**Hand-over after the visit: small FPV quadcopter**

The customer packs boxed FPV flying sets for a large maker of video goggles, who reopens the price every January. They need a 2.5-inch freestyle quadcopter with open propellers, 12,000 a year. It will be thrown about, crashed into grass and mended by its owner.

Given by the set:
- Flight pack: three cells, 11.1 V, 400 mAh, 61 x 17.5 x 14.5 mm, 33 g with its plugs. Its power plug is an XT30.
- Video unit: 30 x 30 mm board, holes on a 25.5 mm square, 5 W, with a whip antenna.
- Camera: 14 mm class, wide angle, with M1.6 holes in its flanks.
- Control board: also a 25.5 mm hole square, so that spares from the trade fit.

What they ask:
- 330 W from the pack at full throttle, and thrust of at least 4 times the weight.
- Ready to fly with the pack: 130 g at most.
- Inside 180 x 155 mm with the propellers turning, and 55 mm high.
- 5 minutes of hover.
- A steady picture in the hover.
- Camera tilt adjustable over at least 15 degrees, around 20 degrees up.
- 100 N up or down at any one motor must not leave a bent aircraft.
- Plugging and unplugging takes 40 N, with the aircraft held in the hand.
- USB reachable without dismantling anything.
- A propeller changed in the field with one key.

Price: 85 euros ex works without the pack. Everything that isn't motor, propeller or electronics may take 9 euros of that. They expect a few per cent off each year, so piece cost counts for more than tooling.

Our side, as usual: turning, sheet metal, injection moulding, CNC milling and routing, die casting, rubber pressing, 3D printing, die cutting, anodising and painting, a board assembler, and the usual trade in motors, screws and cable.

## Design

Positions are in mm from the middle of the motor pattern on the frame's underside: x to the left, y aft, z up.

## What the flying asks for

- **Mass.** The budget is 105 g: 70 for the aircraft, 2 for the pack's tray and 33 for the pack. A metal frame can push that to about 116 g, so I check both.
- **Thrust.** Each rotor should lift about 1.5 N at 38,000 rpm. Four give 6 N against 0.116 x 9.81 = 1.14 N, or 5.3 times the weight. That takes 33 A; the 30 A that the plug allows leave at least 5.3 x 30/33 = 4.8.
- **Shake.** Thrust goes with speed squared, so a hover runs at 633 Hz x √(0.284/1.5) = 275 Hz, or 262 Hz at 105 g. The picture must be isolated below that.
- **Handling.** 100 N at a motor and 40 N at the plug size the structure. Lift doesn't.

## Fitting a body between four discs

| Choice | Taken | Rejected, and why |
|---|---|---|
| Rotor pattern | 97.5 wide x 75 long | 75 x 75: the front discs would cut about 5 mm into a nose 20.8 wide |
| Pack | under the frame | on top: the strap would press on the floating video unit |
| Frame | 7075-T6 plate | carbon laminate: about 11 g lighter, but it snaps where aluminium bends |
| Control board | turned 45 degrees | square: its corners, with their mounts, would face the arms and block the motor leads |
| Video unit | on four soft dampers | screwed down: rotor shake goes straight into the picture |

The discs are 65 across, which leaves 10 mm between front and rear. The swept outline is 97.5 + 65 = 162.5 by 75 + 65 = 140. Height is 30.1 above the frame's underside plus 20.3 for pad, pack, tray and strap: 50.4.

## The frame: one plate, 3 mm thick

An arm is weakest at its root, 6.9 wide and 39 from the motor. Its section modulus is 6.9 x 3² / 6 = 10.3 mm³, so at 500 MPa it yields at 10.3 x 500 / 39 = 130 N.

The web beside each side board screw is only 1.05 mm wide in 3 mm plate. That is too fine to punch, so the plate is routed, tumbled and anodised. Two windows save mass, and the front one also lets the USB socket through.

## Motors, current and the plug

| | Needed | Available |
|---|---|---|
| Torque in a hover | 2 mN m | 8 rated |
| Torque at 38,000 rpm | 12 mN m | 13 peak |
| Pack current | 33 A | 400 mAh x 100C = 40 A |
| Power plug | 33 A, held to 30 A | 15 A steady, 30 A peak |

The motors are bought 1104 outrunners, 5000 rpm per volt, with bearings and a 1.5 mm shaft. The propeller sits directly on the bell with two M2 screws, so there is no gearing. Four motors at 8 A and the electronics would draw 33 A. With the pack sagging to 10 V, that is 330 W, but also 3 A more than the plug's peak. So the control board measures the pack's current and turns the motors down at 30 A. A 220 uF capacitor lies across the battery pads.

The plug stands mouth down in a window of the frame. Ledges of the tail bracket sit in its grip groove and bear on about 3 mm², so a 40 N pull gives 13 MPa. A fin over its body takes the push.

## A picture that floats

Cradle, video unit and camera stand on four hollow silicone dampers. I estimate their natural frequencies at 41 to 175 Hz, below the hover. The cradle's bosses hang 1.1 mm above the deck's roof, which leaves 1 mm of free travel.

The camera turns between two arms of the cradle. A second screw on each side runs in a curved slot, whose ends stop the tilt at 10 and 30 degrees.

The control board floats on its own grommets, 2 mm above the frame. Brass spacers inside them take the clamping force of the screws.

## Pieces and how they are made

At 12,000 a year with a price that keeps falling, moulds pay for the canopy, the pack's tray and all the PA6 pieces that we make.

| Piece | Material | Process | What that asks of the shape |
|---|---|---|---|
| Frame | 7075-T6 | routed, anodised | a radius in every inside corner |
| Canopy | PC | moulded | parting line along its stepped foot |
| Pack tray | PC | moulded | draft, no slides |
| Chin, deck, tail bracket | PA6 | moulded | 3 degrees on most walls where the mould halves shut on each other |
| Cradle | PA6 | moulded, with slides | slides for the tilt eyes and slots |
| Camera bezel, lead covers | PA6 | moulded | draft, no slides |
| Dampers, grommets | silicone | pressed | must strip off the core |
| Control board | FR4 | etched, placed, reflowed | corner holes open outward for the grommets |
| Insulating sheet | PET | die cut | flat outline |
| Battery pad | EPDM | die cut | flat outline |

Motors, propellers, video unit, camera, antennas, plug, capacitor, strap and screws are bought.

## Wires

- Three 28 AWG leads run along each arm under a cover, then under a cuff of the deck, to pads on top of the board.
- Two 18 AWG leads run from the plug past the capacitor. One cable tie holds all three to the frame.
- The six-wire video harness hangs in a loop, so that it doesn't stiffen the dampers.
- The control antenna's lead runs forward between two ribs on the tail bracket. The video whip points aft through the canopy's fin.

## Building and mending it

1. Thread the strap, stick down the insulating sheet and set the wired board on the frame.
2. Screw on the motors from below. The M2 x 5 screws enter the 2.2 mm base by 2.0, so they can't reach a winding. Solder the leads, stick on the covers and close the tie.
3. Fit the tail bracket with antenna and plug, then the deck with its dampers, then the chin.
4. Press on the cradle with video unit and camera. Lower the canopy and drive four screws from below.
5. Check the motors' directions, then fit propellers and pad, and strap on the pack in its tray.

A propeller needs one hex key. A new motor needs canopy, cradle and deck off, and a soldering iron.

## Check against the brief

Not yet in the model that follows: the fuse. It holds up the release, and so do the costing, the crash tests and the buyer's word on 300 W.

| Target | Verdict |
|---|---|
| 330 W | missed at the plug: 330 W takes 33 A for a second or two, against its 30 A peak; pack and motors can give it. The control board holds the pack to 30 A, or 30 x 10 = 300 W; will the buyer accept that, or change the set's plug? |
| Thrust 4 x weight | 5.3 calculated at 33 A, at least 5.3 x 30/33 x 116/121 = 4.6 at 30 A with the fuse; to be tested |
| 130 g | 105 budgeted, about 116 with the metal frame; the fuse and any thicker tray may bring it to 121, for the hover's sake; to be weighed |
| 180 x 155 x 55 | met: 162.5 x 140 x 50.4; a thicker tray may add 4.6 to the height |
| 5 min hover | 0.8 x 0.4 Ah / 3 A = 6.4 min at 103 g. Current goes with weight to the power 1.5, so 116 g leaves 6.4 x (103/116)^1.5 = 5.4 min, and 5 min allows 103 x (6.4/5)^(2/3) = 121 g, or 5 g for the fuse and any thicker tray; to be tested |
| Steady picture | to be tested; at 175 Hz the dampers would still pass about 1/((275/175)² - 1) = 0.7 of the shake, so they may have to be softer |
| Tilt over 15 degrees | met: 10 to 30 |
| 100 N at a motor | 130 N at the arm's root; the plate's middle to be tested |
| 40 N at the plug | 13 MPa on the ledges for the pull, where moist PA6 yields at about 40; their bending over the window's edge is still to be worked out, and the push to be tested |
| Crashes into grass | only the 100 N at a motor is calculated; canopy, camera arms and tail bracket to be crash-tested along with the tray |
| USB access | reached with the pack unstrapped; in plan an 8 mm deep plug grip overlaps the front screw head by 0.4, so it must seat below that head, to be tested |
| Propeller with one key | met: two M2 screws, both 1.3 hex |
| 25.5 hole squares | met, both boards; a spare with its USB socket elsewhere would lose the access from below, one wider than about 32.5 would touch the deck, and one without the 30 A limit would let 33 A through the plug, so the owner needs a list of spares that fit |
| Price | not costed: the 85 euros, and the 9 for all but motors, propellers and electronics, must be worked out before release; the moulded pieces, the single routed plate and the catalogue motors and propellers serve it |

Weak spots, all of them open except the tilt's:
- The arms ring at an estimated 380 Hz, which the rotors pass between hover and full throttle. The gyro's filter must be set against that, or the arms stiffened.
- The motor controllers have no heat sink and rely on moving air. Their temperature is untested; if they overheat, they must get a heat sink.
- There is no fuse, because one would drop the aircraft. Pulling the plug is the only hard disconnect. A short after a crash could start a fire, so the plus lead must get a fuse that carries full throttle and blows only on a short that would down the aircraft anyway; its rating is to be tested, and its place in the lead to be worked out.
- The control antenna crosses two metal prongs with 0.4 mm between them, so radio range needs a test. If it falls short, the tail bracket must hold the antenna higher.
- Setting the tilt means taking the canopy off.
- The aircraft lands on its pack, and a pierced cell can burn. So the pack lies in a PC tray, 1.2 thick, which shields it below and in front and is held by the strap. Crash tests must show whether 1.2 is enough; more costs grams and some of the 55 - 50.4 = 4.6 mm of height left.

design.py (build123d, millimetres) builds the pieces and their assembly, and ends with product, the parts list, where each made piece names the folder of its shop programs. Its other words: bodies: what moves as one, the first standing still; joins: how the copies of a body hold; joints: a tree, each at 0 in the pose drawn; holds_by: the pair that keeps a setting, or hand, or load; stops: copies that meet at the end of a range; cables: drawn only; order: each copy with the way it comes from, and how far; show: about six seconds of the product at work; in_place: wound, tied or threaded where it sits; yearly: how many are made in a year; spec: the ratings, loads, sizes and flows of such a product; drives: what moves each axis; balances: it walks, flies, swims or balances. Part 1 of 2:

FILE: design.py
"""2.5-inch FPV freestyle quadcopter. x: to its left, y: aft, z: up. Pieces of the airframe are drawn about the middle of the motor pattern, on the frame's underside."""
import functools
import math

from build123d import *


# Layout
MOTOR_X, MOTOR_Y = 48.75, 37.5
FRONT_SWEEP, REAR_SWEEP = 37.5, 35.5  # arms, from the x axis
STACK_Y = -3  # middle of the board stack
STACK_HOLES = 25.5  # standard 25.5 x 25.5 whoop pattern, for both boards
STACK_REACH = STACK_HOLES / math.sqrt(2)  # the control board lies diamond-wise
POST_X, POST_Y, POST_D = 10.75, 24, 4
SPLIT_Z = 9  # the canopy's foot
DAMPER_X, DAMPER_Y = 12.3, 17.5
DRAFT = 1
SHUT_OFF = 3  # the draft of walls with an opening, in which the halves of the mould shut on each other
LEAD_IN = 0.3
GRIP = 0.2  # a clip's seat is this much smaller than the antenna's soft sleeve
M2, M2_CLEAR, M2_PILOT = 2, 2.2, 1.6
SPIGOT_SEAT, SPIGOT_L, SPIGOT_PLAY = 3.4, 1.4, 0.1  # the posts of chin and tail bracket stand in counterbores of the frame
CONE_SEAT, CONE_ANGLE, CONE_L = 3.2, 60, 0.6  # and the canopy's posts in countersinks of theirs

# Frame
FRAME_T, ARM_W, ARM_ROOT_W = 3, 5, 7
FRAME_NOSE = [(13.3, -29.6, 2.5), (13.3, -25.6, 2), (11.8, -23.4, 2)]  # x, y, corner radius
FRAME_WAIST = [(20.2, -1, 3), (18.6, 3, 3)]
FRAME_TAIL = [(12.9, 23, 3), (9.7, 27, 3), (9.7, 35.4, 2)]
PRONG_X, PRONG_Y, PRONG_R = (3.1, 7.3), (36.4, 43), 0.6  # two prongs carry the tail bracket and shut the dipole in
PLUG_WINDOW, PLUG_WINDOW_R = (11.2, 5.4), 1.25
FRONT_ROOTS, REAR_ROOTS = ((43.6, 4.2), (38.8, 2)), ((39.6, 2), (38.2, 2.5))  # length of each edge of an arm, radius at its root
PAD_HALF = [(-9, ARM_W / 2, 5), (-5, 5.9, 2), (-1.9, 5.9, 1.5), (0, 4.9, 1.5), (1.9, 6.1, 1.5), (4.3, 6.1, 2), (9.3, 1.9, 1.5)]  # along and across the arm, corner radius
GUARD_AT, GUARD_SLOT = 6.3, (3.4, 2.4)
SHAFT_RELIEF = 3.6
STRAP_SLOT_X, STRAP_SLOT, STRAP_RECESS = 9.6, (17.5, 2), 1
FRAME_WINDOWS = [((0, -15), (14, 7)), ((0, 1), (13, 14.5))]  # middle and size: for the USB socket, and for lightness
WINDOW_R = 1.5

# Motor 1104, from its mounting face
MOTOR_PCD = 9  # four M2 on a 9 circle
BASE_H, BASE_HUB_D, BASE_LEG_W = 2.2, 6.4, 3.4
TUBE_D, TUBE_TOP, TUBE_BORE = 5, 7, 3.2
BEARING_D, BEARING_W, BEARING_RACE, BEARING_Z = 4, 2, 2.5, (1.2, 5)  # 681X ZZ
STATOR_D, STATOR_H, STATOR_Z, TEETH = 11, 4, 3, 9
YOKE_D, TOOTH_W, SHOE_T, SLOT_GAP = 6, 0.9, 0.5, 0.8
COIL_FROM, COIL_TO, COIL_W, COIL_OVER = 3.15, 4.8, 2.1, 0.6
MAGNETS, MAGNET_T, MAGNET_ARC = 12, 0.9, 25
BELL_D, BELL_Z, RING_T, RING_TOP, BELL_TOP = 14.2, 2.5, 0.5, 8.3, 10
CAP_RIM, CAP_HUB_D, CAP_HUB_Z, CAP_WINDOW = 9.2, 7.4, 7.9, 50
SHAFT_D, SHAFT_FROM, SHAFT_TO = 1.5, 0.2, 14
CLIP_D, CLIP_T, CLIP_GROOVE, SHIM_D, SHIM_T = 2.9, 0.3, 1.1, 2.3, 0.2

# Propeller
PROP_SCREWS = 5  # T-mount: two M2 at 5, bore 1.5
HUB_D, HUB_H, HUB_BORE, HUB_HOLE = 9.5, 5, 1.6, M2_CLEAR
BLADES, BLADE_PITCH, BLADE_STEEPEST, BLADE_CAMBER, BLADE_LAND = 3, 40, 30, 0.04, 0.15
BLADE = [  # radius, chord, leading edge ahead of the blade's axis, its height, thickness
    (3, 5.6, 2.6, 4.1, 1.4), (5.5, 7.2, 3.6, 4.3, 1.25), (9, 9.2, 4.9, 4.85, 1.1), (13, 10.2, 5.5, 4.8, 1), (19, 9, 4.8, 4.3, 0.8),
    (25, 7.1, 3.6, 3.8, 0.65), (30, 5.4, 2.5, 3.4, 0.5), (31.7, 4.2, 1.5, 3.2, 0.45), (32.5, 2.6, 0, 2.9, 0.4)]
AEROFOIL = [(0, 0), (0.04, 0.5), (0.13, 0.86), (0.3, 1), (0.55, 0.83), (0.8, 0.43), (1, 0)]  # share of the chord, share of the thickness
PROP_POSES = (-129, -50, -51, -138)

# Canopy: each body is a side profile (y, z) and facets through three corners of its left side
CANOPY_WALL, CANOPY_EDGE = 1.1, 0.6
HULL = [(-42.7, 4), (-42, 13.5), (-36.3, 25.6), (-32, 26.6), (-16, 27), (-4, 25.6), (28.5, 17.8), (29.7, 15.7), (30, 4)]
HULL_FACETS = [
    [(10.4, -39, 9), (11.5, 21, 9), (10.2, -39, 22)],  # cheek
    [(9.1, -42.4, 9), (10.4, -39.5, 9), (9, -42, 13.5)],  # lower nose bevel
    [(9.1, -42, 13.5), (10.3, -39, 13.5), (8.9, -36.3, 25.6)],  # upper nose bevel
    [(8.4, -24, 26.8), (10.6, -26, 22), (10.4, -35, 22)],  # brow
    [(6.9, -14, 26.7), (8.3, 17, 19.2), (10.8, 22, 15.5)],  # haunch
    [(5.4, 28.5, 17.8), (11, 21.5, 15.3), (6.9, 17, 20.6)],  # tail bevel
    [(11.4, 23.5, 9), (6.8, 30.3, 9), (11.2, 23.3, 15)]]  # tail corner
SHOULDER = [(-15.4, 4), (-15, 26.3), (-12, 26.2), (-4, 25.2), (16, 20.4), (17.5, 4)]
SHOULDER_FACETS = [[(7.7, -14, 26.7), (13.1, -13, 20.9), (9, 17, 19.3)], [(13.2, -13, 18), (10.9, 17, 18), (13.1, -13, 22)]]
EAR = [(-26.2, 4), (-26, 17), (-23.4, 26.5), (-15, 26.6), (-11, 21), (-10.7, 4)]
EAR_FACETS = [
    [(8.3, -22, 26.5), (11.4, -22, 25.2), (8.1, -16, 26.6)],
    [(11.4, -22, 25.2), (13.6, -23, 22.4), (13.5, -17, 22.4)],
    [(13.7, -25, 16), (13.9, -13, 16), (13.55, -25, 22)],
    [(7.9, -15.8, 26.7), (13.5, -17.5, 22.6), (13.7, -12.5, 20)]]
EAR_TUCK = [(10.9, 13), (15, 19.5), (15, 4), (10.9, 4)]  # x, z
EAR_MOUTH = [(10.7, 17.8), (11.9, 17.8), (12.3, 18.6), (12.4, 22), (10.6, 22)]  # x, z: in front of the sill's end
EAR_THROAT = [(8.5, 14), (12.45, 14), (12.35, 22), (10.8, 23.9), (8.5, 24.9)]  # and behind it
EAR_MOUTH_Y = (-27, -25, -22)
SKIRT = [(-13.5, 4), (-13.2, 21.2), (13, 21.2), (14, 4)]
SKIRT_FACETS = [[(13.1, -13, 20.8), (8.9, 17, 19.3), (14.3, 4, 19)], [(13.9, -13, 18), (14.4, 4, 18), (13.8, -13, 21)], [(14.4, 4, 18), (10.5, 12, 18), (14.3, 3.9, 21)]]
SCOOP = [(-5, 16), (-4.3, 28.9), (11, 26), (23.6, 23.1), (26, 18), (26.1, 16)]
SCOOP_ROOM = [(-6, 15), (-5.8, 29.2), (11, 26), (26.4, 22.45), (26.6, 15)]
SCOOP_FACETS = [[(3.9, -4.5, 28.9), (5.3, -4, 25.5), (5.7, 22, 19.5)]]
FIN = [(8, 20), (9, 25.8), (20.5, 30.1), (21.5, 29.9), (25, 20)]
FIN_ROOM = [(8, 18), (9, 25.8), (25.8, 32.1), (26.2, 18)]
FIN_FACETS = [[(1.1, 21, 30), (1.1, 10.5, 26.4), (4.9, 23.5, 22.3)], [(4.6, 12, 22), (4.6, 24, 22), (4.8, 24, 18)]]
CANOPY_FOOT = [(-50, 0), (-50, SPLIT_Z), (-25.2, SPLIT_Z), (-24.9, 14.8), (-14, 18), (11, 18), (15.5, 17), (18.5, 13.5), (19.2, SPLIT_Z),
               (24.6, SPLIT_Z), (26, 13), (28.5, 15), (35, 15), (35, 0)]
NOSE_GAP = [(0, -46), (7.8, -46), (7.8, -32.3), (2.9, -27), (0, -27)]
GILL, GILL_AT, GILL_ANGLE, GILL_PITCH, GILLS = (5.2, 1), (9.2, -7.9), 58, 4.1, 3
TAIL_VENT = [(5.9, 10), (7, 8.6), (7.9, 10.5), (7.9, 15), (5.9, 17.5)]
VENT_RIM = [(6.8, 7.4), (8.6, 10.2), (8.6, 16.8), (5.9, 24.5), (5.9, 22.6), (8, 16.5), (8, 10.4), (6.8, 8.4)]
ROOF_PANEL, ROOF_PANEL_H = [(1.9, -23), (3.5, -22), (3.5, -16.5), (6, -13.5), (6, -9), (4.2, -9), (4.2, -12), (1.9, -14.5)], 0.25
POST_TOPS = (17.6, 14.6)
POST_PILOT, POST_PILOT_DEPTH = 1.7, 4.6  # 0.85 of the screw, so that polycarbonate doesn't crack

# Chin
CHIN_WALL = 1
CHIN = [(-42.6, 12), (-42.2, 4.4), (-31, 0.5), (-22, 0.5), (-21.8, 12)]
CHIN_FACETS = [
    [(10.4, -39, 9), (10.6, -27, 9), (10.25, -39, 3)],
    [(9.1, -42.4, 9), (10.4, -39.5, 9), (8.95, -42.2, 4.4)],
    [(10.3, -39.5, 6.3), (10.4, -30, 2.4), (7.8, -42.2, 4.4)]]
CHIN_LIP = 5.2
CHIN_STEP = [(-29.9, 0), (-29.7, FRAME_T), (0, FRAME_T), (0, 0)]  # y, z: clear of the frame's front edge
CHIN_SLOT, CHIN_SLOT_Y, CHIN_SLOT_PITCH, CHIN_FLUTE, CHIN_FLUTE_DEPTH = (4.5, 1.2), -36, 4.2, (9, 2.6), 0.3

# Deck over the control board
DECK_HALF = [(3.6, -23.3), (9.2, -18), (12.5, -17.5), (19, -11), (19, 5), (12.5, 11.5), (9.2, 12), (3.6, 17.3)]
DECK_TOP, DECK_WALL, DECK_ROUND, DECK_FLARE = 9.6, 0.8, 1.5, 0.2  # its foot stands out by the flare
DECK_WINDOW = (17, 19)
DECK_SIDE_ARCH, DECK_END_ARCH = (STACK_Y, 10.4, 7.2), (0, 12, 8.7)  # middle, width, top: the board floats 1 from the deck's walls
DECK_LEAD_ARCH = (-2.8, 5.6, 6.8)  # beside each rear cuff
BOSS_D, BOSS_TOP = 4, 10.6
SEAT_Z, SEAT_T, SEAT_R, SEAT_FOOT_R, SEAT_REACH = 6.3, 0.9, 3, 3.2, 4.5
CUFF = [(27, 5.8, 4.2, 2.4), (39, 6.6, 4.4, 3.5), (45, 6.6, 4.4, 3.5)]  # from the motor, foot width, top width, height
COVER_FROM, COVER_TO, COVER_W, COVER_H, COVER_WALL = 6.2, 30, 3.9, 1.55, 0.6
LEAD_WAY, LEAD_WAY_SIZE = (38, 50), (5, 2.7)  # from the motor: here the leads rise to the board's top

# Tail bracket
TAIL_WALL = 1
HOOD_Y, HOOD_W, HOOD_TOP, HOOD_R, HOOD_BEVEL = (22.6, 34.4), 19, 12.2, 4, 1
BROW, BROW_T = [(10, 2), (10, 6.4), (5.2, 11.5)], 0.6  # x, z: a step on the hood's back
COLUMN_AT, COLUMN_TOP, COLUMN_PILOT_DEPTH = (7.6, 33.2), 7.4, 5.6  # two screw columns at its corners
TAIL_ARCH = (0, 10.6, 10.4)
CHEEK = [(33.7, FRAME_T), (43.1, FRAME_T), (42.9, 8), (40.5, 8.3), (36, 10.8), (33.7, 10.8)]
CHEEK_X = (5.3, 7.2)
TAIL_END, TAIL_END_TOP, TAIL_BOW = 42, 7.9, 0.5
RIB = [(25, 11.2), (38.5, 11.2), (38.8, 7), (42.7, 7), (42.3, 8.6), (41.2, 13), (40.2, 13.8), (27, 13.8)]
RIB_X = (1.1, 2.7)
SPINE, SPINE_W = [(33.7, 11.2), (38.2, 11.2), (38.3, FRAME_T), (39, FRAME_T), (39.1, 7), (39, 11.7), (38.5, HOOD_TOP), (33.7, HOOD_TOP)], 4  # the ribs' floor, and a wall between plug and dipole
STOP_FROM, STOP_W = 35, 1.2  # a fin between the plug's terminals takes its push
LEDGE_FROM, LEDGE_TO, LEDGE_H, LEDGE_END_X, PLUG_PLAY = 35.3, 39, 1, 3.3, 0.1  # ledges in its grip groove take its pull
DIPOLE_AT, DIPOLE_D, DIPOLE_SPAN, DIPOLE_THROAT = (40.5, 4), 1.2, 48.2, 0.7
SLEEVE_L, SLEEVE_D, BALUN = 11, (2.1, 2.5), (2.8, 2.4)

# Control board and its mounting
BOARD_TURN = 45
BOARD_W, BOARD_T, BOARD_Z, BOARD_HOLE, BOARD_GAP = 30.5, 1, 5, 3.6, 2.4  # each hole is open to its corner, for the grommet to go in
SPACER_D, SPACER_BORE, SPACER_L = 2.8, 2.1, 3.5  # the stack screws clamp the deck on these
BOSS_Z = FRAME_T + SPACER_L
GROMMET_D, GROMMET_TOP = 4.4, BOSS_Z + 0.3  # the bosses squeeze its flanges by 11%
SHEET_T, SHEET_W, SHEET_NOTCH, SHEET_BEVEL, SHEET_R = 0.2, BOARD_W, 4.9, 16.5, 1  # the bevel clears the USB socket
PHASE_PITCH, PHASE_INSET = 3, 1.85  # three solder pads on top, at each edge
BOARD_EDGES = [(0, 4.6), (270, -4.6), (90, 0), (180, 0)]  # for each arm: the turn of the edge that faces it, and the middle of its pads along that edge
SUPPLY_HOLES, SUPPLY_HOLE = [(7.4, 4.2), (4.2, 7.4)], 2.1  # plus and minus, on the board's own axes
CAP_HOLES, CAP_HOLE = [(13.6, 9.4), (9.4, 13.6)], 0.8
RADIO_SOCKET, RADIO_SOCKET_H = (2.9, 2.1), 1.25  # U.FL
VIDEO_SOCKET_X, VIDEO_SOCKET_L, VIDEO_SOCKET_H = -1, 4.4, 1.75  # Hirose DF52 with its plug, whose wires leave toward +x
USB_Y, USB_H = -15.5, 5  # an upright USB Micro-B socket points down through the frame's window, and is used with the pack unstrapped
CAP_D, CAP_L, CAP_LEADS = 6.3, 11, 2.5
CAP_AT = (21.5, FRAME_T + CAP_D / 2)  # it lies on the frame

# Dampers, cradle and video unit
CRADLE_Z, CRADLE_T = 11.7, 0.9
DAMPER_BALL, DAMPER_WAIST, DAMPER_NECK, DAMPER_BARB, DAMPER_BARB_H, DAMPER_FLANGE, DAMPER_BORE = 4.2, 3.2, 3, 3.9, 1, 0.8, 2
DAMPER_HOLLOW = 3  # the ball is a thin shell, whose core strips out through the bore
CRADLE_W, CRADLE_WINDOW, CRADLE_TAB_R = 28.4, 22.4, 2.3
CRADLE_BOSS_D, CRADLE_BOSS_Z, VIDEO_SCREW_D, VIDEO_PILOT = 3.6, 10.7, 1.4, 1.1
VIDEO_W, VIDEO_Z, VIDEO_T, VIDEO_TOP, VIDEO_EAR = 30, 13.5, 0.7, 16.9, 4.6
VIDEO_LOWER_W, VIDEO_LOWER_H, VIDEO_SHIELD_W = 21.4, 1.8, 28.4
HARNESS_Y, HARNESS_PITCH, HARNESS_WAYS, HARNESS_PLUG = -8.2, 0.8, 6, (4, 6.4, 2.2)
WHIP_AT, WHIP_ANGLE, WHIP_D, WHIP_THROAT = (15.5, 19.7), 18, 3, 2.4
WHIP = [(-2.6, 3.8), (-1.8, 3.8), (-1.8, WHIP_D), (1.8, WHIP_D), (1.8, 4.8), (4.5, 4.8), (6, 3), (8, 2.6), (8, 0.6), (17.3, 0.6)]  # along it, diameter
PYLON_W, PYLON_T, PYLON_FOOT = 5.2, 2, 8

# Camera, about its tilt axis, the lens toward +z
TILT_AT, TILT, TILT_RANGE = (-31.2, 16.2), 20, (10, 30)
CAMERA_W, CAMERA_H, CAMERA_BACK, CAMERA_FRONT = 13.4, 12.4, -8, 2  # 14 mm class
LENS_D, LENS_FROM, LENS_TO, LENS_NECK, GLASS_D, GLASS_RISE = 13.2, 3.4, 7.8, 11, 8.8, 0.9
BEZEL_D, BEZEL_PLAY = 16.2, 0.1
JAW_W, JAW_T, JAW_END, BARB, BARB_W = 5.6, 1.2, -4, 0.3, 5  # jaws over and under the camera, barbs behind its lens barrel
BEZEL_NOTCH_X, BEZEL_NOTCH_TO, BEZEL_NOTCH_DEPTH = (2.9, 6), 4.5, 0.5
BEZEL_LIP = [(0, 9.4), (3.6, 9.4), (6, 6.6), (7.45, 3.6), (7.45, 0), (0, 0)]  # x, z
TILT_SCREW_D, TILT_CLEAR, TILT_ARM_T, TILT_EYE_R, TILT_TAP = 1.6, 1.8, 0.9, 1.8, 2.8
LOCK_REACH, LOCK_ANGLE = 3.8, 65  # a second screw, so far below the camera's rear axis, runs in a curved slot

# Battery
PAD_SIZE, PAD_T, PAD_HOLE = (17.4, 54), 3, 5  # keeps the pack 2 clear of the screw heads
PAD_WINDOW = ((0, -17.4), (11.4, 12.6))  # for the front stack screw and a USB plug's grip of 11 x 8
PACK_SIZE = (17.5, 61, 14.5)
STRAP_W, STRAP_T, STRAP_Y, STRAP_END_Z = 16, 0.8, 1, -5  # its tail is folded back round the pack
STRAP_FOLD_Z, STRAP_TIP_Z = -0.3, -14.5  # without the tray it closes round packs up to 70 x 25 x 32; on this one its spare end lies doubled on the right flank
BUCKLE_H, BUCKLE_WIRE, BUCKLE_Z = 5, 1.2, -3
PLUG_Y, PLUG_SIZE, PLUG_Z, PLUG_PITCH, PLUG_PIN = 35.6, (10.2, 5.2), (5.5, 0.5, -5, -11), 5, 2  # XT30
PLUG_R, PLUG_KEY, PLUG_WALL, GROOVE, CUP = 0.6, 1.4, 0.6, (0.6, 1.1), (2.8, 3)  # a grip groove's depth and width; a solder cup in its sleeve
BALANCE_SIZE, BALANCE_AT, BALANCE_PITCH = (7.5, 4, 11.5), (13, 32.6, -10.5), 2.5  # JST XH, four ways
TRAY_T, TRAY_LIP, TRAY_PLAY = 1.2, 2, 0.5  # shields the pack below and in front; a lip behind the pack keeps it from sliding off
LIFT = PAD_T + PACK_SIZE[2] + TRAY_T + 2 * STRAP_T  # it stands on the strap

# Leads
PHASE_D, PHASE_SPREAD, PHASE_FROM, PHASE_FAN = 0.8, 0.85, 3.75, (38, 42.5)  # 28 AWG; from the motor's axis: where they start, and rise (front, rear)
POWER_D, POWER_BEND = 1.8, 5.6  # 18 AWG
PACK_LOOPS, PACK_LEAD_X, PACK_LEAD_PITCH = (5, 70), -7, 2.2  # the pack's leads hang in loops to the right, each turned so far aft
HARNESS_D, COAX_D, COAX_BEND, SLEEVED_D = 0.6, 0.8, 2.8, 0.8  # the harness is 28 AWG
TIE_Y, TIE_W, TIE_T, TIE_HEAD = 26.5, 1.8, 0.8, (3.2, 3.6, 3.2)  # holds the capacitor and relieves the battery leads
POWER_ANGLE = 20  # the battery leads lie against the capacitor, so far above its middle
POWER_X, POWER_Z, _ = Vector(0, CAP_AT[1]) + Vector((CAP_D + POWER_D) / 2, 0).rotate(Axis.Z, POWER_ANGLE)

ON_FLOOR = (Align.CENTER, Align.CENTER, Align.MIN)
POSTS = [(side * POST_X, STACK_Y + end * POST_Y) for end in (-1, 1) for side in (1, -1)]
DAMPERS = [(side * DAMPER_X, STACK_Y + end * DAMPER_Y) for end in (-1, 1) for side in (1, -1)]
STACK_SCREWS = [(STACK_REACH, STACK_Y), (-STACK_REACH, STACK_Y), (0, STACK_Y - STACK_REACH), (0, STACK_Y + STACK_REACH)]
VIDEO_SCREWS = [(side * STACK_HOLES / 2, STACK_Y + end * STACK_HOLES / 2) for end in (-1, 1) for side in (1, -1)]
COLUMNS = [(side * COLUMN_AT[0], COLUMN_AT[1]) for side in (1, -1)]
TIE_HOLES = [(side * (POWER_X + (POWER_D + TIE_T) / 2), TIE_Y) for side in (1, -1)]
ARMS = [Pos(MOTOR_X, -MOTOR_Y) * Rot(Z=-FRONT_SWEEP), Pos(-MOTOR_X, -MOTOR_Y) * Rot(Z=180 + FRONT_SWEEP),
        Pos(MOTOR_X, MOTOR_Y) * Rot(Z=REAR_SWEEP), Pos(-MOTOR_X, MOTOR_Y) * Rot(Z=180 - REAR_SWEEP)]  # at the motors, x outward
MOTOR_SCREWS = [Rot(Z=45 + 90 * k) * Pos(MOTOR_PCD / 2, 0) for k in range(4)]
CAMERA_SCREWS = [Rot(X=-LOCK_ANGLE) * Pos(side * CAMERA_W / 2, 0, -back) * Rot(Y=90 * side) for side in (1, -1) for back in (0, LOCK_REACH)]  # on its flanks, z outward


def both_sides(half):
    """A symmetric outline from its left half."""
    return [*half, *((-x, y) for x, y in reversed(half) if x)]


def outline(points, plane=Plane.XY, radius=0):
    """A polygon on a plane, facing along the plane's normal."""
    turn = sum(a[0] * b[1] - b[0] * a[1] for a, b in zip(points, [*points[1:], points[0]]))
    with BuildSketch(plane) as sketch:
        Polygon(*(points if turn > 0 else points[::-1]), align=None)
        if radius:
            fillet(sketch.vertices(), radius)
    return sketch.sketch


def level(z):
    return Plane.XY.offset(z)


def faceted(profile, facets, inset=0, edge=0):
    """A convex body, symmetric in x. With inset: the room inside a wall of that thickness."""
    with BuildPart() as body:
        with BuildSketch(Plane.YZ):
            add(outline(profile))
            if inset:
                offset(amount=-inset, kind=Kind.INTERSECTION)
        extrude(amount=MOTOR_X, both=True)
        for corners in facets:
            for side in (1, -1):
                a, b, c = (Vector(side * x, y, z) for x, y, z in corners)
                normal = (b - a).cross(c - a)
                split(bisect_by=Plane(a, z_dir=normal * math.copysign(1, normal.X * side)).offset(-inset), keep=Keep.BOTTOM)
        if edge:
            fillet(body.edges(), edge)
    return body.part


def turned(profile):
    """A body of revolution about z from (radius, z) corners."""
    with BuildPart() as body:
        revolve(outline(profile, Plane.XZ), Axis.Z)
    return body.part


# ---------------------------------------------------------------- frame

@functools.cache
def frame_outline():
    """One outline with a radius at each corner: nose, front arm, waist, rear arm, tail, prong and the plug's window, then the same on the right."""
    def arm(place, root_front, root_rear):
        corners = [(-root_front[0], -ARM_ROOT_W / 2, root_front[1]), *((u, -v, r) for u, v, r in PAD_HALF), *reversed(PAD_HALF), (-root_rear[0], ARM_ROOT_W / 2, root_rear[1])]
        return [(*tuple((place * Pos(u, v)).position)[:2], r) for u, v, r in corners]

    (inner, outer), (root, tip), (flank, back) = PRONG_X, PRONG_Y, (side / 2 for side in PLUG_WINDOW)
    prong = [(outer, root, WINDOW_R), (outer, tip, PRONG_R), (inner, tip, PRONG_R), (inner, PLUG_Y + back, PRONG_R), (flank, PLUG_Y + back, PLUG_WINDOW_R), (flank, PLUG_Y - back, PLUG_WINDOW_R)]
    half = [*FRAME_NOSE, *arm(ARMS[0], *FRONT_ROOTS), *FRAME_WAIST, *arm(ARMS[2], *REAR_ROOTS), *FRAME_TAIL, *prong]
    corners = [*half, *((-x, y, r) for x, y, r in reversed(half))]
    with BuildSketch() as plate:
        with BuildLine():
            FilletPolyline(*(c[:2] for c in corners), radius=[c[2] for c in corners], close=True)
        make_face()
    return plate.sketch


def frame_openings():
    with BuildSketch() as openings:
        with Locations(*ARMS), Locations((GUARD_AT, 0)):
            SlotOverall(*GUARD_SLOT, rotation=90)
        with Locations((STRAP_SLOT_X, STRAP_Y), (-STRAP_SLOT_X, STRAP_Y)):
            SlotOverall(*STRAP_SLOT, rotation=90)
        for middle, size in FRAME_WINDOWS:
            with Locations(middle):
                RectangleRounded(*size, WINDOW_R)
    return openings.sketch


def make_frame():
    with BuildPart() as frame:
        extrude(frame_outline(), FRAME_T)
        extrude(frame_openings(), FRAME_T, mode=Mode.SUBTRACT)
        with BuildSketch(level(FRAME_T)), Locations((0, STRAP_Y)):  # the strap lies flush under the insulating sheet
            RectangleRounded(2 * STRAP_SLOT_X + STRAP_SLOT[1], STRAP_SLOT[0], STRAP_SLOT[1] / 2 - 0.001)
        extrude(amount=-STRAP_RECESS, mode=Mode.SUBTRACT)
        with Locations(*((x, y, FRAME_T) for x, y in POSTS)):
            CounterBoreHole(M2_CLEAR / 2, SPIGOT_SEAT / 2, SPIGOT_L + SPIGOT_PLAY)
        with Locations(*COLUMNS, *STACK_SCREWS, *TIE_HOLES, *(arm * screw for arm in ARMS for screw in MOTOR_SCREWS)):
            Hole(M2_CLEAR / 2)
        with Locations(*ARMS):
            Hole(SHAFT_RELIEF / 2)
    return frame.part


def make_battery_pad():
    with BuildPart() as pad:
        with BuildSketch():
            with Locations((0, STACK_Y)):
                RectangleRounded(*PAD_SIZE, WINDOW_R)
            with Locations(STACK_SCREWS[3]):
                Circle(PAD_HOLE / 2, mode=Mode.SUBTRACT)
            with Locations(PAD_WINDOW[0]):
                RectangleRounded(*PAD_WINDOW[1], WINDOW_R, mode=Mode.SUBTRACT)
        extrude(amount=PAD_T)
    return pad.part


def make_pack_tray():
    """A floor, a wall in front of the pack and a low lip behind it; all of them thin upward."""
    front, back, top, rim = -PACK_SIZE[1] / 2, PACK_SIZE[1] / 2 + TRAY_PLAY, TRAY_T + PACK_SIZE[2], TRAY_T + TRAY_LIP
    lean = top * math.tan(math.radians(DRAFT))
    with BuildPart() as tray:
        extrude(outline([(front - TRAY_T - 2 * lean, 0), (back + TRAY_T, 0), (back + TRAY_T - 0.06, rim), (back + 0.04, rim), (back, TRAY_T), (front + LEAD_IN, TRAY_T),
                         (front, TRAY_T + LEAD_IN), (front - lean, top), (front - TRAY_T - lean, top)], Plane.YZ), PACK_SIZE[0], both=True)
        with BuildSketch(level(0)):
            Rectangle(PACK_SIZE[0], 3 * PACK_SIZE[1])
        extrude(amount=top, taper=DRAFT, mode=Mode.INTERSECT)
        fillet(tray.edges().group_by(Axis.Z)[0], TRAY_T / 2)
    return tray.part


def sheet_corners():
    """Notched round three grommets, and bevelled at the front."""
    out, notch, bevel = SHEET_W / 2, SHEET_W / 2 - SHEET_NOTCH, SHEET_BEVEL - SHEET_W / 2
    half = [(bevel, -out), (notch, -out), (notch, -notch), (out, -notch), (out, notch)]
    return [*half, (notch, notch), *((y, x) for x, y in reversed(half))]


def make_insulating_sheet():
    with BuildPart() as sheet:
        extrude(outline(sheet_corners(), radius=SHEET_R), SHEET_T)
    return sheet.part


# ---------------------------------------------------------------- canopy and chin

@functools.cache
def canopy_skin():
    """The canopy's outside as one solid, running on below its foot."""
    with BuildPart() as ear:
        add(faceted(EAR, EAR_FACETS, edge=CANOPY_EDGE))
        add(both_ears(EAR_TUCK, EAR_MOUTH_Y[0], 0), mode=Mode.SUBTRACT)
    with BuildPart() as panels:
        add(faceted(HULL, HULL_FACETS, -ROOF_PANEL_H))
        with BuildSketch(level(HULL[6][1])):
            add(outline(ROOF_PANEL))
            add(outline(VENT_RIM))
            mirror(about=Plane.YZ)
        extrude(amount=POST_Y / 2, mode=Mode.INTERSECT)
    with BuildPart() as skin:
        for profile, facets in ((HULL, HULL_FACETS), (SHOULDER, SHOULDER_FACETS), (SKIRT, SKIRT_FACETS), (SCOOP, SCOOP_FACETS), (FIN, FIN_FACETS)):
            add(faceted(profile, facets, edge=CANOPY_EDGE))
        add(ear.part)
        add(panels.part)
    return skin.part


@functools.cache
def canopy_room():
    with BuildPart() as room:
        for profile, facets in ((HULL, HULL_FACETS), (SHOULDER, SHOULDER_FACETS), (SKIRT, SKIRT_FACETS), (EAR, EAR_FACETS), (SCOOP_ROOM, SCOOP_FACETS), (FIN_ROOM, FIN_FACETS)):
            add(faceted(profile, facets, CANOPY_WALL))
    return room.part


@functools.cache
def canopy_posts():
    """Four screw posts: domed outside the wall, and run up to the roof inside it."""
    with BuildPart() as ribs:
        with BuildSketch(level(SPLIT_Z)), Locations(*POSTS):
            Circle(POST_D / 2)
        extrude(amount=HULL[4][1] - SPLIT_Z, taper=-DRAFT)
        add(faceted(HULL, HULL_FACETS, CANOPY_WALL / 2), mode=Mode.INTERSECT)
    with BuildPart() as posts:
        for k, (x, y) in enumerate(POSTS):
            top = POST_TOPS[k // 2]
            with Locations((x, y)):
                add(turned([(0, SPLIT_Z), (POST_D / 2, SPLIT_Z), (POST_D / 2 - 0.1, top - 1), (POST_D / 2 - 1, top), (0, top)]))
        add(ribs.part)
    return posts.part


def both_ears(shape, front, rear):
    with BuildPart() as mouths:
        for side in (1, -1):
            extrude(outline([(side * x, z) for x, z in shape], Plane.XZ.offset(-rear)), rear - front)
    return mouths.part


@functools.cache
def make_canopy():
    with BuildPart() as canopy:
        add(canopy_skin())
        add(canopy_room(), mode=Mode.SUBTRACT)
        add(both_ears(EAR_MOUTH, *EAR_MOUTH_Y[:2]), mode=Mode.SUBTRACT)
        add(both_ears(EAR_THROAT, *EAR_MOUTH_Y[1:]), mode=Mode.SUBTRACT)
        extrude(outline(CANOPY_FOOT, Plane.YZ), MOTOR_X, both=True, mode=Mode.SUBTRACT)
        extrude(outline(both_sides(NOSE_GAP), level(SPLIT_Z - 1)), FIN[2][1] - SPLIT_Z, taper=0.6 * DRAFT, mode=Mode.SUBTRACT)
        with BuildSketch(level(CANOPY_FOOT[4][1] - 1)):
            with Locations(*((GILL_AT[0], GILL_AT[1] + k * GILL_PITCH) for k in range(GILLS))):
                SlotOverall(*GILL, rotation=GILL_ANGLE)
            add(outline(TAIL_VENT, radius=0.3))
            mirror(about=Plane.YZ)
        extrude(amount=POST_Y / 2, mode=Mode.SUBTRACT)
        add(canopy_posts())
        with Locations(*((x, y, SPLIT_Z - CONE_L) for x, y in POSTS)):
            root = (CONE_SEAT - SPIGOT_PLAY) / 2
            Cone(root - CONE_L * math.tan(math.radians(CONE_ANGLE / 2)), root, CONE_L, align=ON_FLOOR)
            Cone(POST_PILOT / 2 + 0.03, POST_PILOT / 2 - 0.03, CONE_L + POST_PILOT_DEPTH, align=ON_FLOOR, mode=Mode.SUBTRACT)
            Cone(POST_PILOT / 2 + LEAD_IN / 3, POST_PILOT / 2, LEAD_IN, align=ON_FLOOR, mode=Mode.SUBTRACT)
    return canopy.part


def spacer_posts(places, taper):
    """The hollow posts between the frame and the canopy, each on its spigot; taper > 0 narrows them upward."""
    shrink = abs(math.tan(math.radians(taper))) * (SPLIT_Z - FRAME_T)
    foot, head = (POST_D / 2 + shrink, POST_D / 2) if taper > 0 else (POST_D / 2 - shrink, POST_D / 2)
    with BuildPart() as posts, Locations(*((x, y, FRAME_T) for x, y in places)):
        Cone(foot, head, SPLIT_Z - FRAME_T, align=ON_FLOOR)
        spigot = (SPIGOT_SEAT - SPIGOT_PLAY) / 2
        add(turned([(0, 0), (spigot, 0), (spigot - 0.02, LEAD_IN - SPIGOT_L), (spigot - LEAD_IN / 2, -SPIGOT_L), (0, -SPIGOT_L)]))
    return posts.part


def chin_skin(inset=0):
    with BuildPart() as skin:
        add(faceted(CHIN, CHIN_FACETS, inset, 0 if inset else CANOPY_EDGE))
        split(bisect_by=level(SPLIT_Z), keep=Keep.BOTTOM)
        split(bisect_by=Plane.XZ.offset(-POSTS[0][1]), keep=Keep.TOP)
    return skin.part


def make_chin():
    with BuildPart() as flutes:
        with BuildSketch(), Locations((0, CHIN_SLOT_Y)), GridLocations(CHIN_SLOT_PITCH, 0, 3, 1):
            RectangleRounded(CHIN_FLUTE[1], CHIN_FLUTE[0], 0.6)
        extrude(amount=CHIN_LIP)
        add(chin_skin(CHIN_FLUTE_DEPTH), mode=Mode.SUBTRACT)
    with BuildPart() as chin:
        add(chin_skin())
        add(faceted(CHIN, CHIN_FACETS, CHIN_WALL), mode=Mode.SUBTRACT)
        add(flutes.part, mode=Mode.SUBTRACT)
        extrude(outline(CHIN_STEP, Plane.YZ), MOTOR_X, both=True, mode=Mode.SUBTRACT)
        with BuildSketch(level(CHIN_LIP)), Locations((0, CHIN[0][0])):  # open in front of the lens
            Rectangle(2 * NOSE_GAP[1][0] - 0.1, 4 * CHIN_WALL)
        extrude(amount=SPLIT_Z, taper=-DRAFT / 2, mode=Mode.SUBTRACT)
        with BuildSketch(), Locations((0, CHIN_SLOT_Y)), GridLocations(CHIN_SLOT_PITCH, 0, 3, 1):
            SlotOverall(*CHIN_SLOT, rotation=90)
        extrude(amount=SPLIT_Z, mode=Mode.SUBTRACT)
        add(spacer_posts(POSTS[:2], -DRAFT))
        with Locations(*((x, y, SPLIT_Z) for x, y in POSTS[:2])):
            CounterSinkHole(M2_CLEAR / 2, CONE_SEAT / 2, counter_sink_angle=CONE_ANGLE)
    return chin.part


# ---------------------------------------------------------------- deck, lead covers and tail

def arch(middle, width, top, plane):
    """An opening in a wall that stands on the frame."""
    return outline([(middle + u, z) for u, z in both_sides([(width / 2, FRAME_T - 1), (width / 2 - 0.2, top - 1), (width / 2 - 1.2, top)])], plane)


def deck_body(inset=0):
    with BuildPart() as body:
        with BuildSketch(level(FRAME_T)) as plan:
            add(outline(both_sides(DECK_HALF)))
            offset(amount=DECK_FLARE - inset, kind=Kind.INTERSECTION)
        extrude(amount=DECK_TOP - FRAME_T - inset, taper=SHUT_OFF)
        fillet(body.edges().filter_by(lambda e: abs(e.tangent_at().Z) > 0.9), DECK_ROUND - inset)
        if not inset:
            chamfer(body.edges().group_by(Axis.Z)[-1], LEAD_IN)
    return body.part


def trough(length_from, length_to, width, height, radius):
    """A strip along an arm, rounded on top, on z = 0."""
    with BuildPart() as strip:
        with BuildSketch(Plane.YZ.offset(-length_to)) as section:
            Trapezoid(width, height, 90 - 2 * DRAFT, align=(Align.CENTER, Align.MIN))
            fillet(section.vertices().group_by(Axis.Y)[-1], radius)
        extrude(amount=length_to - length_from)
    return strip.part


def deck_cuffs():
    with BuildPart() as cuff:
        sections = []
        for along, foot, top, high in CUFF:
            with BuildSketch(Plane.YZ.offset(-along)) as section:
                add(outline(both_sides([(foot / 2, 0), (foot / 2 - 0.1, high - 1), (top / 2, high)])))
                fillet(section.vertices().filter_by(lambda v: v.Y > 0.1), 0.8)
            sections.append(section.sketch.face())
        loft(sections, ruled=True)
        split(bisect_by=Plane.YZ.offset(-CUFF[0][0]).rotated((0, -SHUT_OFF, 0)), keep=Keep.BOTTOM)
    with BuildPart() as cuffs, Locations((0, 0, FRAME_T)), Locations(*ARMS):
        add(cuff.part)
    return cuffs.part


def deck_seats(dampers, radius, z, reach=SEAT_REACH):
    """Plan of the shelves that those dampers stand on; they run in under the deck."""
    with BuildSketch(level(z)) as seats:
        with Locations(*((x, y + math.copysign(reach / 2, STACK_Y - y)) for x, y in dampers)):
            SlotCenterToCenter(reach, 2 * radius, rotation=90)
    return seats.sketch


def deck_skin():
    with BuildPart() as skin:
        add(deck_body())
        add(deck_cuffs())
        extrude(deck_seats(DAMPERS[:2], SEAT_R, SEAT_Z), SEAT_T)
        extrude(deck_seats(DAMPERS[2:], SEAT_FOOT_R, FRAME_T), SEAT_Z + SEAT_T - FRAME_T, taper=SHUT_OFF)  # the rear seats have skirts
    return skin.part


def deck_lead_arches():
    with BuildPart() as arches:
        wall = Plane((0, STACK_Y), x_dir=(-1, 1, 0), z_dir=(1, 1, 0)).offset((sum(DECK_HALF[4]) - STACK_Y) / math.sqrt(2) + DECK_FLARE + 0.05)
        mirror(extrude(arch(*DECK_LEAD_ARCH, wall), -2 * DECK_WALL), Plane.YZ)
    return arches.part


def make_deck():
    with BuildPart() as deck:
        add(deck_skin())
        add(deck_body(DECK_WALL), mode=Mode.SUBTRACT)
        for dampers, radius in ((DAMPERS[:2], SEAT_FOOT_R), (DAMPERS[2:], SEAT_FOOT_R - DECK_WALL)):
            extrude(deck_seats(dampers, radius, FRAME_T, 2 * SEAT_REACH), SEAT_Z - FRAME_T, taper=SHUT_OFF, mode=Mode.SUBTRACT)
        with Locations((0, 0, FRAME_T)), Locations(*ARMS):
            add(trough(CUFF[0][0] - 1, LEAD_WAY[0], COVER_W + 0.3, COVER_H + 0.2, 0.9), mode=Mode.SUBTRACT)
            add(trough(*LEAD_WAY, *LEAD_WAY_SIZE, 1.2), mode=Mode.SUBTRACT)
        extrude(arch(*DECK_SIDE_ARCH, Plane.YZ), MOTOR_Y, both=True, mode=Mode.SUBTRACT)  # the board's corners and the leads pass through four arches
        extrude(arch(*DECK_END_ARCH, Plane.XZ), MOTOR_Y, both=True, mode=Mode.SUBTRACT)
        add(deck_lead_arches(), mode=Mode.SUBTRACT)
        with BuildSketch(level(DECK_TOP)), Locations((0, STACK_Y)):
            RectangleRounded(*DECK_WINDOW, 2 * DECK_ROUND)
        extrude(amount=-DECK_WALL, mode=Mode.SUBTRACT)
        with Locations(*((x, y, BOSS_Z) for x, y in STACK_SCREWS)):
            add(deck_boss())
            Cylinder(M2_PILOT / 2, DECK_TOP, align=ON_FLOOR, mode=Mode.SUBTRACT)
            Cone(M2_PILOT / 2 + LEAD_IN, M2_PILOT / 2, LEAD_IN, align=ON_FLOOR, mode=Mode.SUBTRACT)
        with Locations(*((x, y, SEAT_Z + SEAT_T) for x, y in DAMPERS)):
            Hole(DAMPER_NECK / 2, SEAT_T)
    return deck.part


def deck_boss():
    """Straight under the roof: the side bosses stand half in the core and half in the cavity."""
    high, waist = BOSS_TOP - BOSS_Z, DECK_TOP - DECK_WALL - BOSS_Z
    return turned([(0, 0), (BOSS_D / 2, 0), (BOSS_D / 2, waist), (BOSS_D / 2 - 0.05, high - LEAD_IN), (BOSS_D / 2 - 0.35, high), (0, high)])


def make_lead_cover():
    with BuildPart() as cover:
        add(trough(COVER_FROM, COVER_TO, COVER_W, COVER_H, 0.9))
        add(trough(COVER_FROM, COVER_TO, COVER_W - 2 * COVER_WALL, COVER_H - COVER_WALL, 0.3), mode=Mode.SUBTRACT)
    return cover.part


def tail_hood(inset=0, longer=0):
    back = HOOD_Y[1] + longer
    with BuildPart() as hood:
        with BuildSketch(Plane.XZ.offset(-HOOD_Y[0] + inset)) as section, Locations((0, FRAME_T)):
            Trapezoid(HOOD_W - 2 * inset, HOOD_TOP - FRAME_T - inset, 90 - DRAFT, align=(Align.CENTER, Align.MIN))
            fillet(section.vertices().group_by(Axis.Y)[-1], HOOD_R - inset)
        extrude(amount=HOOD_Y[0] - back)
        plan = [(HOOD_W / 2 + 1, HOOD_Y[0] - 2 * inset), (HOOD_W / 2 + 1, back - HOOD_BEVEL - 1 - 1.4 * inset), (HOOD_W / 2 - HOOD_BEVEL - 0.4 * inset, back - inset)]
        extrude(outline(both_sides(plan), level(FRAME_T)), HOOD_TOP, taper=SHUT_OFF, mode=Mode.INTERSECT)
    return hood.part


def tail_brow():
    with BuildPart() as brow:
        add(tail_hood(longer=BROW_T))
        extrude(outline(both_sides(BROW), Plane.XZ.offset(-COLUMN_AT[1])), -HOOD_R, mode=Mode.INTERSECT)
    return brow.part


def tail_columns():
    """Inside the hood, where they run up to its roof."""
    with BuildPart() as columns:
        with BuildSketch(level(FRAME_T)), Locations(*COLUMNS):
            Circle(POST_D / 2 - 0.1)
        extrude(amount=HOOD_TOP - FRAME_T, taper=-DRAFT / 2)
        add(tail_hood(TAIL_WALL / 2), mode=Mode.INTERSECT)
    return columns.part


def tail_plates(profile, across):
    """A pair of upright plates with that side profile, thinning upward."""
    low = min(z for _, z in profile)
    with BuildPart() as plates:
        extrude(outline(profile, Plane.YZ), HOOD_W, both=True)
        with BuildSketch(level(low)), Locations(*((side * sum(across) / 2, MOTOR_Y) for side in (1, -1))):
            Rectangle(across[1] - across[0], MOTOR_Y)
        extrude(amount=max(z for _, z in profile) - low, taper=DRAFT, mode=Mode.INTERSECT)
    return plates.part


def tail_blade(profile, width):
    """An upright plate in the middle with that side profile, thinning downward."""
    low = min(z for _, z in profile)
    with BuildPart() as blade:
        extrude(outline([(side * (width / 2 + (z - low) * math.tan(math.radians(DRAFT))), z) for side, z in ((1, low), (1, HOOD_TOP), (-1, HOOD_TOP), (-1, low))], Plane.XZ), -2 * MOTOR_Y)
        extrude(outline(profile, Plane.YZ), width, both=True, mode=Mode.INTERSECT)
    return blade.part


def tail_end():
    with BuildPart() as end:
        with BuildSketch(level(FRAME_T)):
            with BuildLine():
                half, back = CHEEK_X[1] - 0.3, CHEEK[1][0]
                Polyline((-half, back), (-half, TAIL_END), (half, TAIL_END), (half, back))
                ThreePointArc((half, back), (0, back + TAIL_BOW), (-half, back))
            make_face()
        extrude(amount=TAIL_END_TOP - FRAME_T, taper=DRAFT)
    return end.part


def plug_seat():
    """The XT30 slides in from the front, between two ledges and under a stop; the frame's window then shuts it in."""
    flank, back = (side / 2 - GROOVE[0] + PLUG_PLAY for side in PLUG_SIZE)
    low, high, wall = PLUG_Z[0] + PLUG_PLAY / 2, SPINE[0][1] + LEAD_IN, SPINE[2][0] + LEAD_IN
    with BuildPart() as seat:
        with BuildSketch(level(FRAME_T)):
            add(outline([(flank, LEDGE_FROM + LEAD_IN), (flank + LEAD_IN, LEDGE_FROM), (CHEEK_X[0] + LEAD_IN, LEDGE_FROM), (CHEEK_X[0] + LEAD_IN, LEDGE_TO),
                         (LEDGE_END_X, LEDGE_TO), (LEDGE_END_X, PLUG_Y + back), (flank, PLUG_Y + back)]))
            mirror(about=Plane.YZ)
        extrude(amount=LEDGE_H, taper=DRAFT)
        add(tail_blade([(STOP_FROM - 0.1, high), (STOP_FROM, low + LEAD_IN), (STOP_FROM + LEAD_IN, low), (wall, low), (wall, high)], STOP_W))
    return seat.part


def dipole_keyhole():
    """The dipole snaps up into this in each cheek; a prong of the frame then closes it."""
    with BuildSketch(Plane.YZ) as keyhole, Locations(DIPOLE_AT):
        Circle((DIPOLE_D - GRIP) / 2)
        add(outline(both_sides([(DIPOLE_THROAT / 2, 0), (DIPOLE_THROAT / 2, -DIPOLE_D / 2), (DIPOLE_D / 2 + 0.1, FRAME_T - DIPOLE_AT[1])])))
    return keyhole.sketch


def tail_arch():
    with BuildPart() as way:
        extrude(arch(*TAIL_ARCH, Plane.XZ.offset(-HOOD_Y[1] - BROW_T)), 2 * TAIL_WALL)
    return way.part


def make_tail():
    with BuildPart() as tail:
        add(tail_hood())
        add(tail_brow())
        with Locations(*COLUMNS):
            add(turned([(0, FRAME_T), (POST_D / 2, FRAME_T), (POST_D / 2 - 0.06, COLUMN_TOP - 1), (POST_D / 2 - 1, COLUMN_TOP), (0, COLUMN_TOP)]))
        add(spacer_posts(POSTS[2:], DRAFT))
        for side in (1, -1):  # webs from the posts to the hood
            web = [(side * x, y) for x, y in ((POST_X - 1.6, POSTS[2][1]), (POST_X + 0.6, POSTS[2][1]), (HOOD_W / 2 - 0.1, HOOD_Y[0] + 2), (HOOD_W / 2 - 0.9, HOOD_Y[0] + 2))]
            extrude(outline(web, level(FRAME_T)), SPLIT_Z - FRAME_T - 0.5, taper=DRAFT)
        add(tail_plates(CHEEK, CHEEK_X))
        add(tail_plates(RIB, RIB_X))
        add(tail_end())
        add(tail_hood(TAIL_WALL), mode=Mode.SUBTRACT)
        add(tail_arch(), mode=Mode.SUBTRACT)
        add(tail_columns())
        add(tail_blade(SPINE, SPINE_W))
        add(plug_seat())
        extrude(dipole_keyhole(), HOOD_W, both=True, mode=Mode.SUBTRACT)
        with Locations(*((x, y, SPLIT_Z) for x, y in POSTS[2:])):
            CounterSinkHole(M2_CLEAR / 2, CONE_SEAT / 2, counter_sink_angle=CONE_ANGLE)
        with Locations(*((x, y, FRAME_T) for x, y in COLUMNS)):
            Cone(M2_PILOT / 2 + 0.03, M2_PILOT / 2 - 0.03, COLUMN_PILOT_DEPTH, align=ON_FLOOR, mode=Mode.SUBTRACT)
            Cone(M2_PILOT / 2 + LEAD_IN, M2_PILOT / 2, LEAD_IN, align=ON_FLOOR, mode=Mode.SUBTRACT)
    return tail.part


# ---------------------------------------------------------------- control board, dampers, cradle and camera bezel


def make_control_board():
    with BuildPart() as board:
        with BuildSketch():
            RectangleRounded(BOARD_W, BOARD_W, (BOARD_W - STACK_HOLES) / 2)
            with GridLocations(STACK_HOLES, STACK_HOLES, 2, 2):
                Circle(BOARD_HOLE / 2, mode=Mode.SUBTRACT)
            with PolarLocations(STACK_REACH, 4, 45):
                Rectangle(BOARD_HOLE, BOARD_GAP, align=(Align.MIN, Align.CENTER), mode=Mode.SUBTRACT)
            with Locations(*SUPPLY_HOLES):
                Circle(SUPPLY_HOLE / 2, mode=Mode.SUBTRACT)
            with Locations(*CAP_HOLES):
                Circle(CAP_HOLE / 2, mode=Mode.SUBTRACT)
        extrude(amount=BOARD_T)
    return board.part


def make_grommet():
    under, over, top = BOARD_Z - FRAME_T, BOARD_Z + BOARD_T - FRAME_T, GROMMET_TOP - FRAME_T
    with BuildPart() as grommet:
        revolve(outline([(SPACER_D / 2, 0), (GROMMET_D / 2, 0), (GROMMET_D / 2, under), (BOARD_HOLE / 2, under), (BOARD_HOLE / 2, over),
                         (GROMMET_D / 2, over), (GROMMET_D / 2, over + LEAD_IN), (BOARD_HOLE / 2, top), (SPACER_D / 2, top)], Plane.XZ), Axis.Z)
    return grommet.part

def make_damper():
    """Hollow, alike at both ends; its middle is at z = 0."""
    half = (CRADLE_Z - SEAT_Z - SEAT_T) / 2
    with BuildPart() as damper:
        with BuildSketch(Plane.XZ):
            with BuildLine():
                tip = half + SEAT_T + DAMPER_BARB_H
                end = [(DAMPER_WAIST / 2, half - DAMPER_FLANGE - 0.2), (DAMPER_BALL / 2, half - DAMPER_FLANGE + 0.3), (DAMPER_BALL / 2, half), (DAMPER_NECK / 2, half),
                       (DAMPER_NECK / 2, half + SEAT_T), (DAMPER_BARB / 2, half + SEAT_T), (DAMPER_BARB / 2, half + SEAT_T + LEAD_IN), (DAMPER_NECK / 2, tip), (DAMPER_BORE / 2, tip)]
                Polyline(*end, *((r, -z) for r, z in reversed(end)))
                ThreePointArc(end[0], (DAMPER_BALL / 2, 0), (end[0][0], -end[0][1]))
            make_face()
        revolve(axis=Axis.Z)
        Sphere(DAMPER_HOLLOW / 2, mode=Mode.SUBTRACT)
    return damper.part


WHIP_PLANE = Plane((0, *WHIP_AT), x_dir=(1, 0, 0), z_dir=(0, math.cos(math.radians(WHIP_ANGLE)), math.sin(math.radians(WHIP_ANGLE))))


def whip_pylon():
    foot = CRADLE_Z + CRADLE_T
    with BuildPart() as pylon:
        with BuildSketch(Plane.XZ.offset(-WHIP_AT[0])):
            with Locations((0, WHIP_AT[1])):
                Circle(PYLON_W / 2)
            add(outline(both_sides([(PYLON_FOOT / 2, foot), (PYLON_W / 2 - 0.05, WHIP_AT[1] + 0.3)])))
        extrude(amount=PYLON_T, both=True)
        with BuildSketch(level(foot)), Locations((0, WHIP_AT[0])):
            Rectangle(2 * PYLON_FOOT, PYLON_T)
        extrude(amount=WHIP_AT[1], taper=DRAFT, mode=Mode.INTERSECT)
    return pylon.part


def tilt_holes():
    """In each tilt arm: the pivot's eye, and the slot whose ends stop the camera."""
    with BuildSketch() as holes, Locations(TILT_AT):
        Circle(TILT_CLEAR / 2)
        play = math.degrees((TILT_CLEAR - TILT_SCREW_D) / 2 / LOCK_REACH)
        SlotArc(CenterArc((0, 0), LOCK_REACH, play - LOCK_ANGLE - TILT_RANGE[1], TILT_RANGE[1] - TILT_RANGE[0] - 2 * play, mode=Mode.PRIVATE), TILT_CLEAR)
    return holes.sketch


def make_cradle():
    front, flank = STACK_Y - VIDEO_W / 2 - 0.3, CAMERA_W / 2
    with BuildPart() as cradle:
        with BuildSketch(level(CRADLE_Z)):
            with Locations((0, STACK_Y)):
                RectangleRounded(CRADLE_W, CRADLE_W, CRADLE_BOSS_D / 2)
                RectangleRounded(CRADLE_WINDOW, CRADLE_WINDOW, 2, mode=Mode.SUBTRACT)
            for (x, y), screw in zip(DAMPERS, VIDEO_SCREWS):
                with Locations((x, (y + screw[1]) / 2)):
                    SlotCenterToCenter(abs(y - screw[1]), 2 * CRADLE_TAB_R, rotation=90)
            for side in (1, -1):  # gussets under the tilt arms
                add(outline([(side * x, y) for x, y in ((flank, front + 2), (DAMPER_X, front + 2), (DAMPER_X, DAMPERS[0][1] - 1), (flank + TILT_ARM_T, DAMPERS[0][1] - 3.5), (flank, DAMPERS[0][1] - 3.5))]))
            with Locations((0, WHIP_AT[0] + PYLON_T / 2 + 0.5)):
                RectangleRounded(PYLON_FOOT + 1, 2 * HOOD_R, 1, align=(Align.CENTER, Align.MAX))
        extrude(amount=CRADLE_T)
        with Locations(*((x, y, CRADLE_BOSS_Z) for x, y in VIDEO_SCREWS)):
            Cylinder(CRADLE_BOSS_D / 2, VIDEO_Z - CRADLE_BOSS_Z, align=ON_FLOOR)
        with BuildSketch(Plane.YZ.offset(flank)):  # tilt arms
            with Locations(TILT_AT):
                Circle(TILT_EYE_R)
                with PolarLocations(LOCK_REACH, 2, -LOCK_ANGLE - TILT_RANGE[1], TILT_RANGE[1] - TILT_RANGE[0], endpoint=True):
                    Circle(TILT_EYE_R)
            with Locations((front, CRADLE_Z)):
                Rectangle(front - DAMPERS[0][1] + 3.5, 3, align=(Align.MAX, Align.MIN))
            make_hull()
            add(tilt_holes(), mode=Mode.SUBTRACT)
        mirror(extrude(amount=TILT_ARM_T), Plane.YZ)
        add(whip_pylon())
        with BuildSketch(WHIP_PLANE):  # the antenna snaps down into a clip
            Circle((WHIP_D - GRIP) / 2)
            add(outline(both_sides([(WHIP_THROAT / 2, 0), (WHIP_THROAT / 2, -WHIP_D / 2 + 0.3), (WHIP_THROAT / 2 + 0.6, -WHIP_D)])))
        extrude(amount=2 * PYLON_T, both=True, mode=Mode.SUBTRACT)
        with Locations(*((x, y, VIDEO_Z) for x, y in VIDEO_SCREWS)):
            Hole(VIDEO_PILOT / 2)
        with Locations(*((x, y, CRADLE_Z + CRADLE_T) for x, y in DAMPERS)):
            Hole(DAMPER_NECK / 2)
    return cradle.part


def bezel_notches():
    """Two recesses in the back of the hood's upper lip."""
    with BuildPart() as notches:
        with BuildSketch(level(CAMERA_FRONT)):
            with Locations(*((side * sum(BEZEL_NOTCH_X) / 2, 0) for side in (1, -1))):
                Rectangle(BEZEL_NOTCH_X[1] - BEZEL_NOTCH_X[0], BEZEL_D, align=(Align.CENTER, Align.MIN))
            Circle(BEZEL_D / 2 - BEZEL_NOTCH_DEPTH, mode=Mode.SUBTRACT)
        extrude(amount=BEZEL_NOTCH_TO - CAMERA_FRONT, taper=DRAFT)
    return notches.part


def make_bezel():
    """A hood that snaps over the lens barrel; two jaws keep it square on the camera."""
    bore, front = LENS_D / 2 + BEZEL_PLAY, BEZEL_LIP[0][1]
    with BuildPart() as bezel:
        with Locations((0, 0, CAMERA_FRONT)):
            Cone(BEZEL_D / 2, BEZEL_D / 2 - 0.2, front - CAMERA_FRONT, align=ON_FLOOR)
        chamfer(bezel.edges().group_by(Axis.Z)[-1], LEAD_IN)
        extrude(outline(both_sides(BEZEL_LIP[1:-1]), Plane.XZ), BEZEL_D, both=True, mode=Mode.INTERSECT)
        add(bezel_notches(), mode=Mode.SUBTRACT)
        with Locations((0, 0, CAMERA_FRONT)):
            Cone(bore, bore + 2 * BEZEL_PLAY, front - CAMERA_FRONT, align=ON_FLOOR, mode=Mode.SUBTRACT)
        with BuildSketch(level(CAMERA_FRONT)):
            Circle(bore + BARB)
            Circle(LENS_D / 2 - BARB, mode=Mode.SUBTRACT)
            Rectangle(BARB_W, BEZEL_D, mode=Mode.INTERSECT)
        extrude(amount=LENS_FROM - CAMERA_FRONT - BEZEL_PLAY)
        with BuildSketch(level(CAMERA_FRONT)):
            Circle(CAMERA_H / 2 + BEZEL_PLAY + JAW_T + 0.4)
            Rectangle(BEZEL_D, CAMERA_H + 2 * BEZEL_PLAY, mode=Mode.SUBTRACT)
            Rectangle(JAW_W, CAMERA_H + 2 * (BEZEL_PLAY + JAW_T), mode=Mode.INTERSECT)
        extrude(amount=JAW_END - CAMERA_FRONT, taper=DRAFT)
    return bezel.part


# ---------------------------------------------------------------- the bought propellers

def blade_line(row, share):
    """The point (y, z) of a blade's mean line at that share of the chord, from the leading edge."""
    radius, chord, ahead, high, _ = row
    angle = min(math.atan(BLADE_PITCH / (2 * math.pi * radius)), math.radians(BLADE_STEEPEST))
    return ahead - share * chord * math.cos(angle), high - share * chord * math.sin(angle) + 4 * BLADE_CAMBER * chord * share * (1 - share)


def blade_section(row):
    mean = [(*blade_line(row, share), (BLADE_LAND + (row[4] - BLADE_LAND) * full) / 2) for share, full in AEROFOIL]
    upper, lower = ([(y, z + side * half) for y, z, half in mean] for side in (1, -1))
    with BuildSketch(Plane.YZ.offset(row[0])) as section:
        with BuildLine():
            Spline(*upper)
            Line(upper[-1], lower[-1])
            Spline(*lower[::-1])
            Line(lower[0], upper[0])
        make_face()
    return section.sketch.face()


@functools.cache
def make_propeller_ccw():
    with BuildPart() as blade:
        loft([blade_section(row) for row in BLADE])
    with BuildPart() as propeller:
        add(turned([(0, 0), (HUB_D / 2, 0), (HUB_D / 2 - 0.05, HUB_H - LEAD_IN), (HUB_D / 2 - 0.35, HUB_H), (0, HUB_H)]))
        with PolarLocations(0, BLADES):
            add(blade.part)
        Hole(HUB_BORE / 2)
        Cone(HUB_BORE / 2 + 0.2, HUB_BORE / 2, 0.2, align=ON_FLOOR, mode=Mode.SUBTRACT)
        with GridLocations(PROP_SCREWS, 0, 2, 1):
            Hole(HUB_HOLE / 2)
    return propeller.part


def make_propeller_cw():
    with BuildPart() as propeller:
        add(make_propeller_ccw().mirror(Plane.XZ))
    return propeller.part


# ---------------------------------------------------------------- the bought motor

def ring(bore, outside, low, high):
    return turned([(bore / 2, low), (outside / 2, low), (outside / 2, high), (bore / 2, high)])
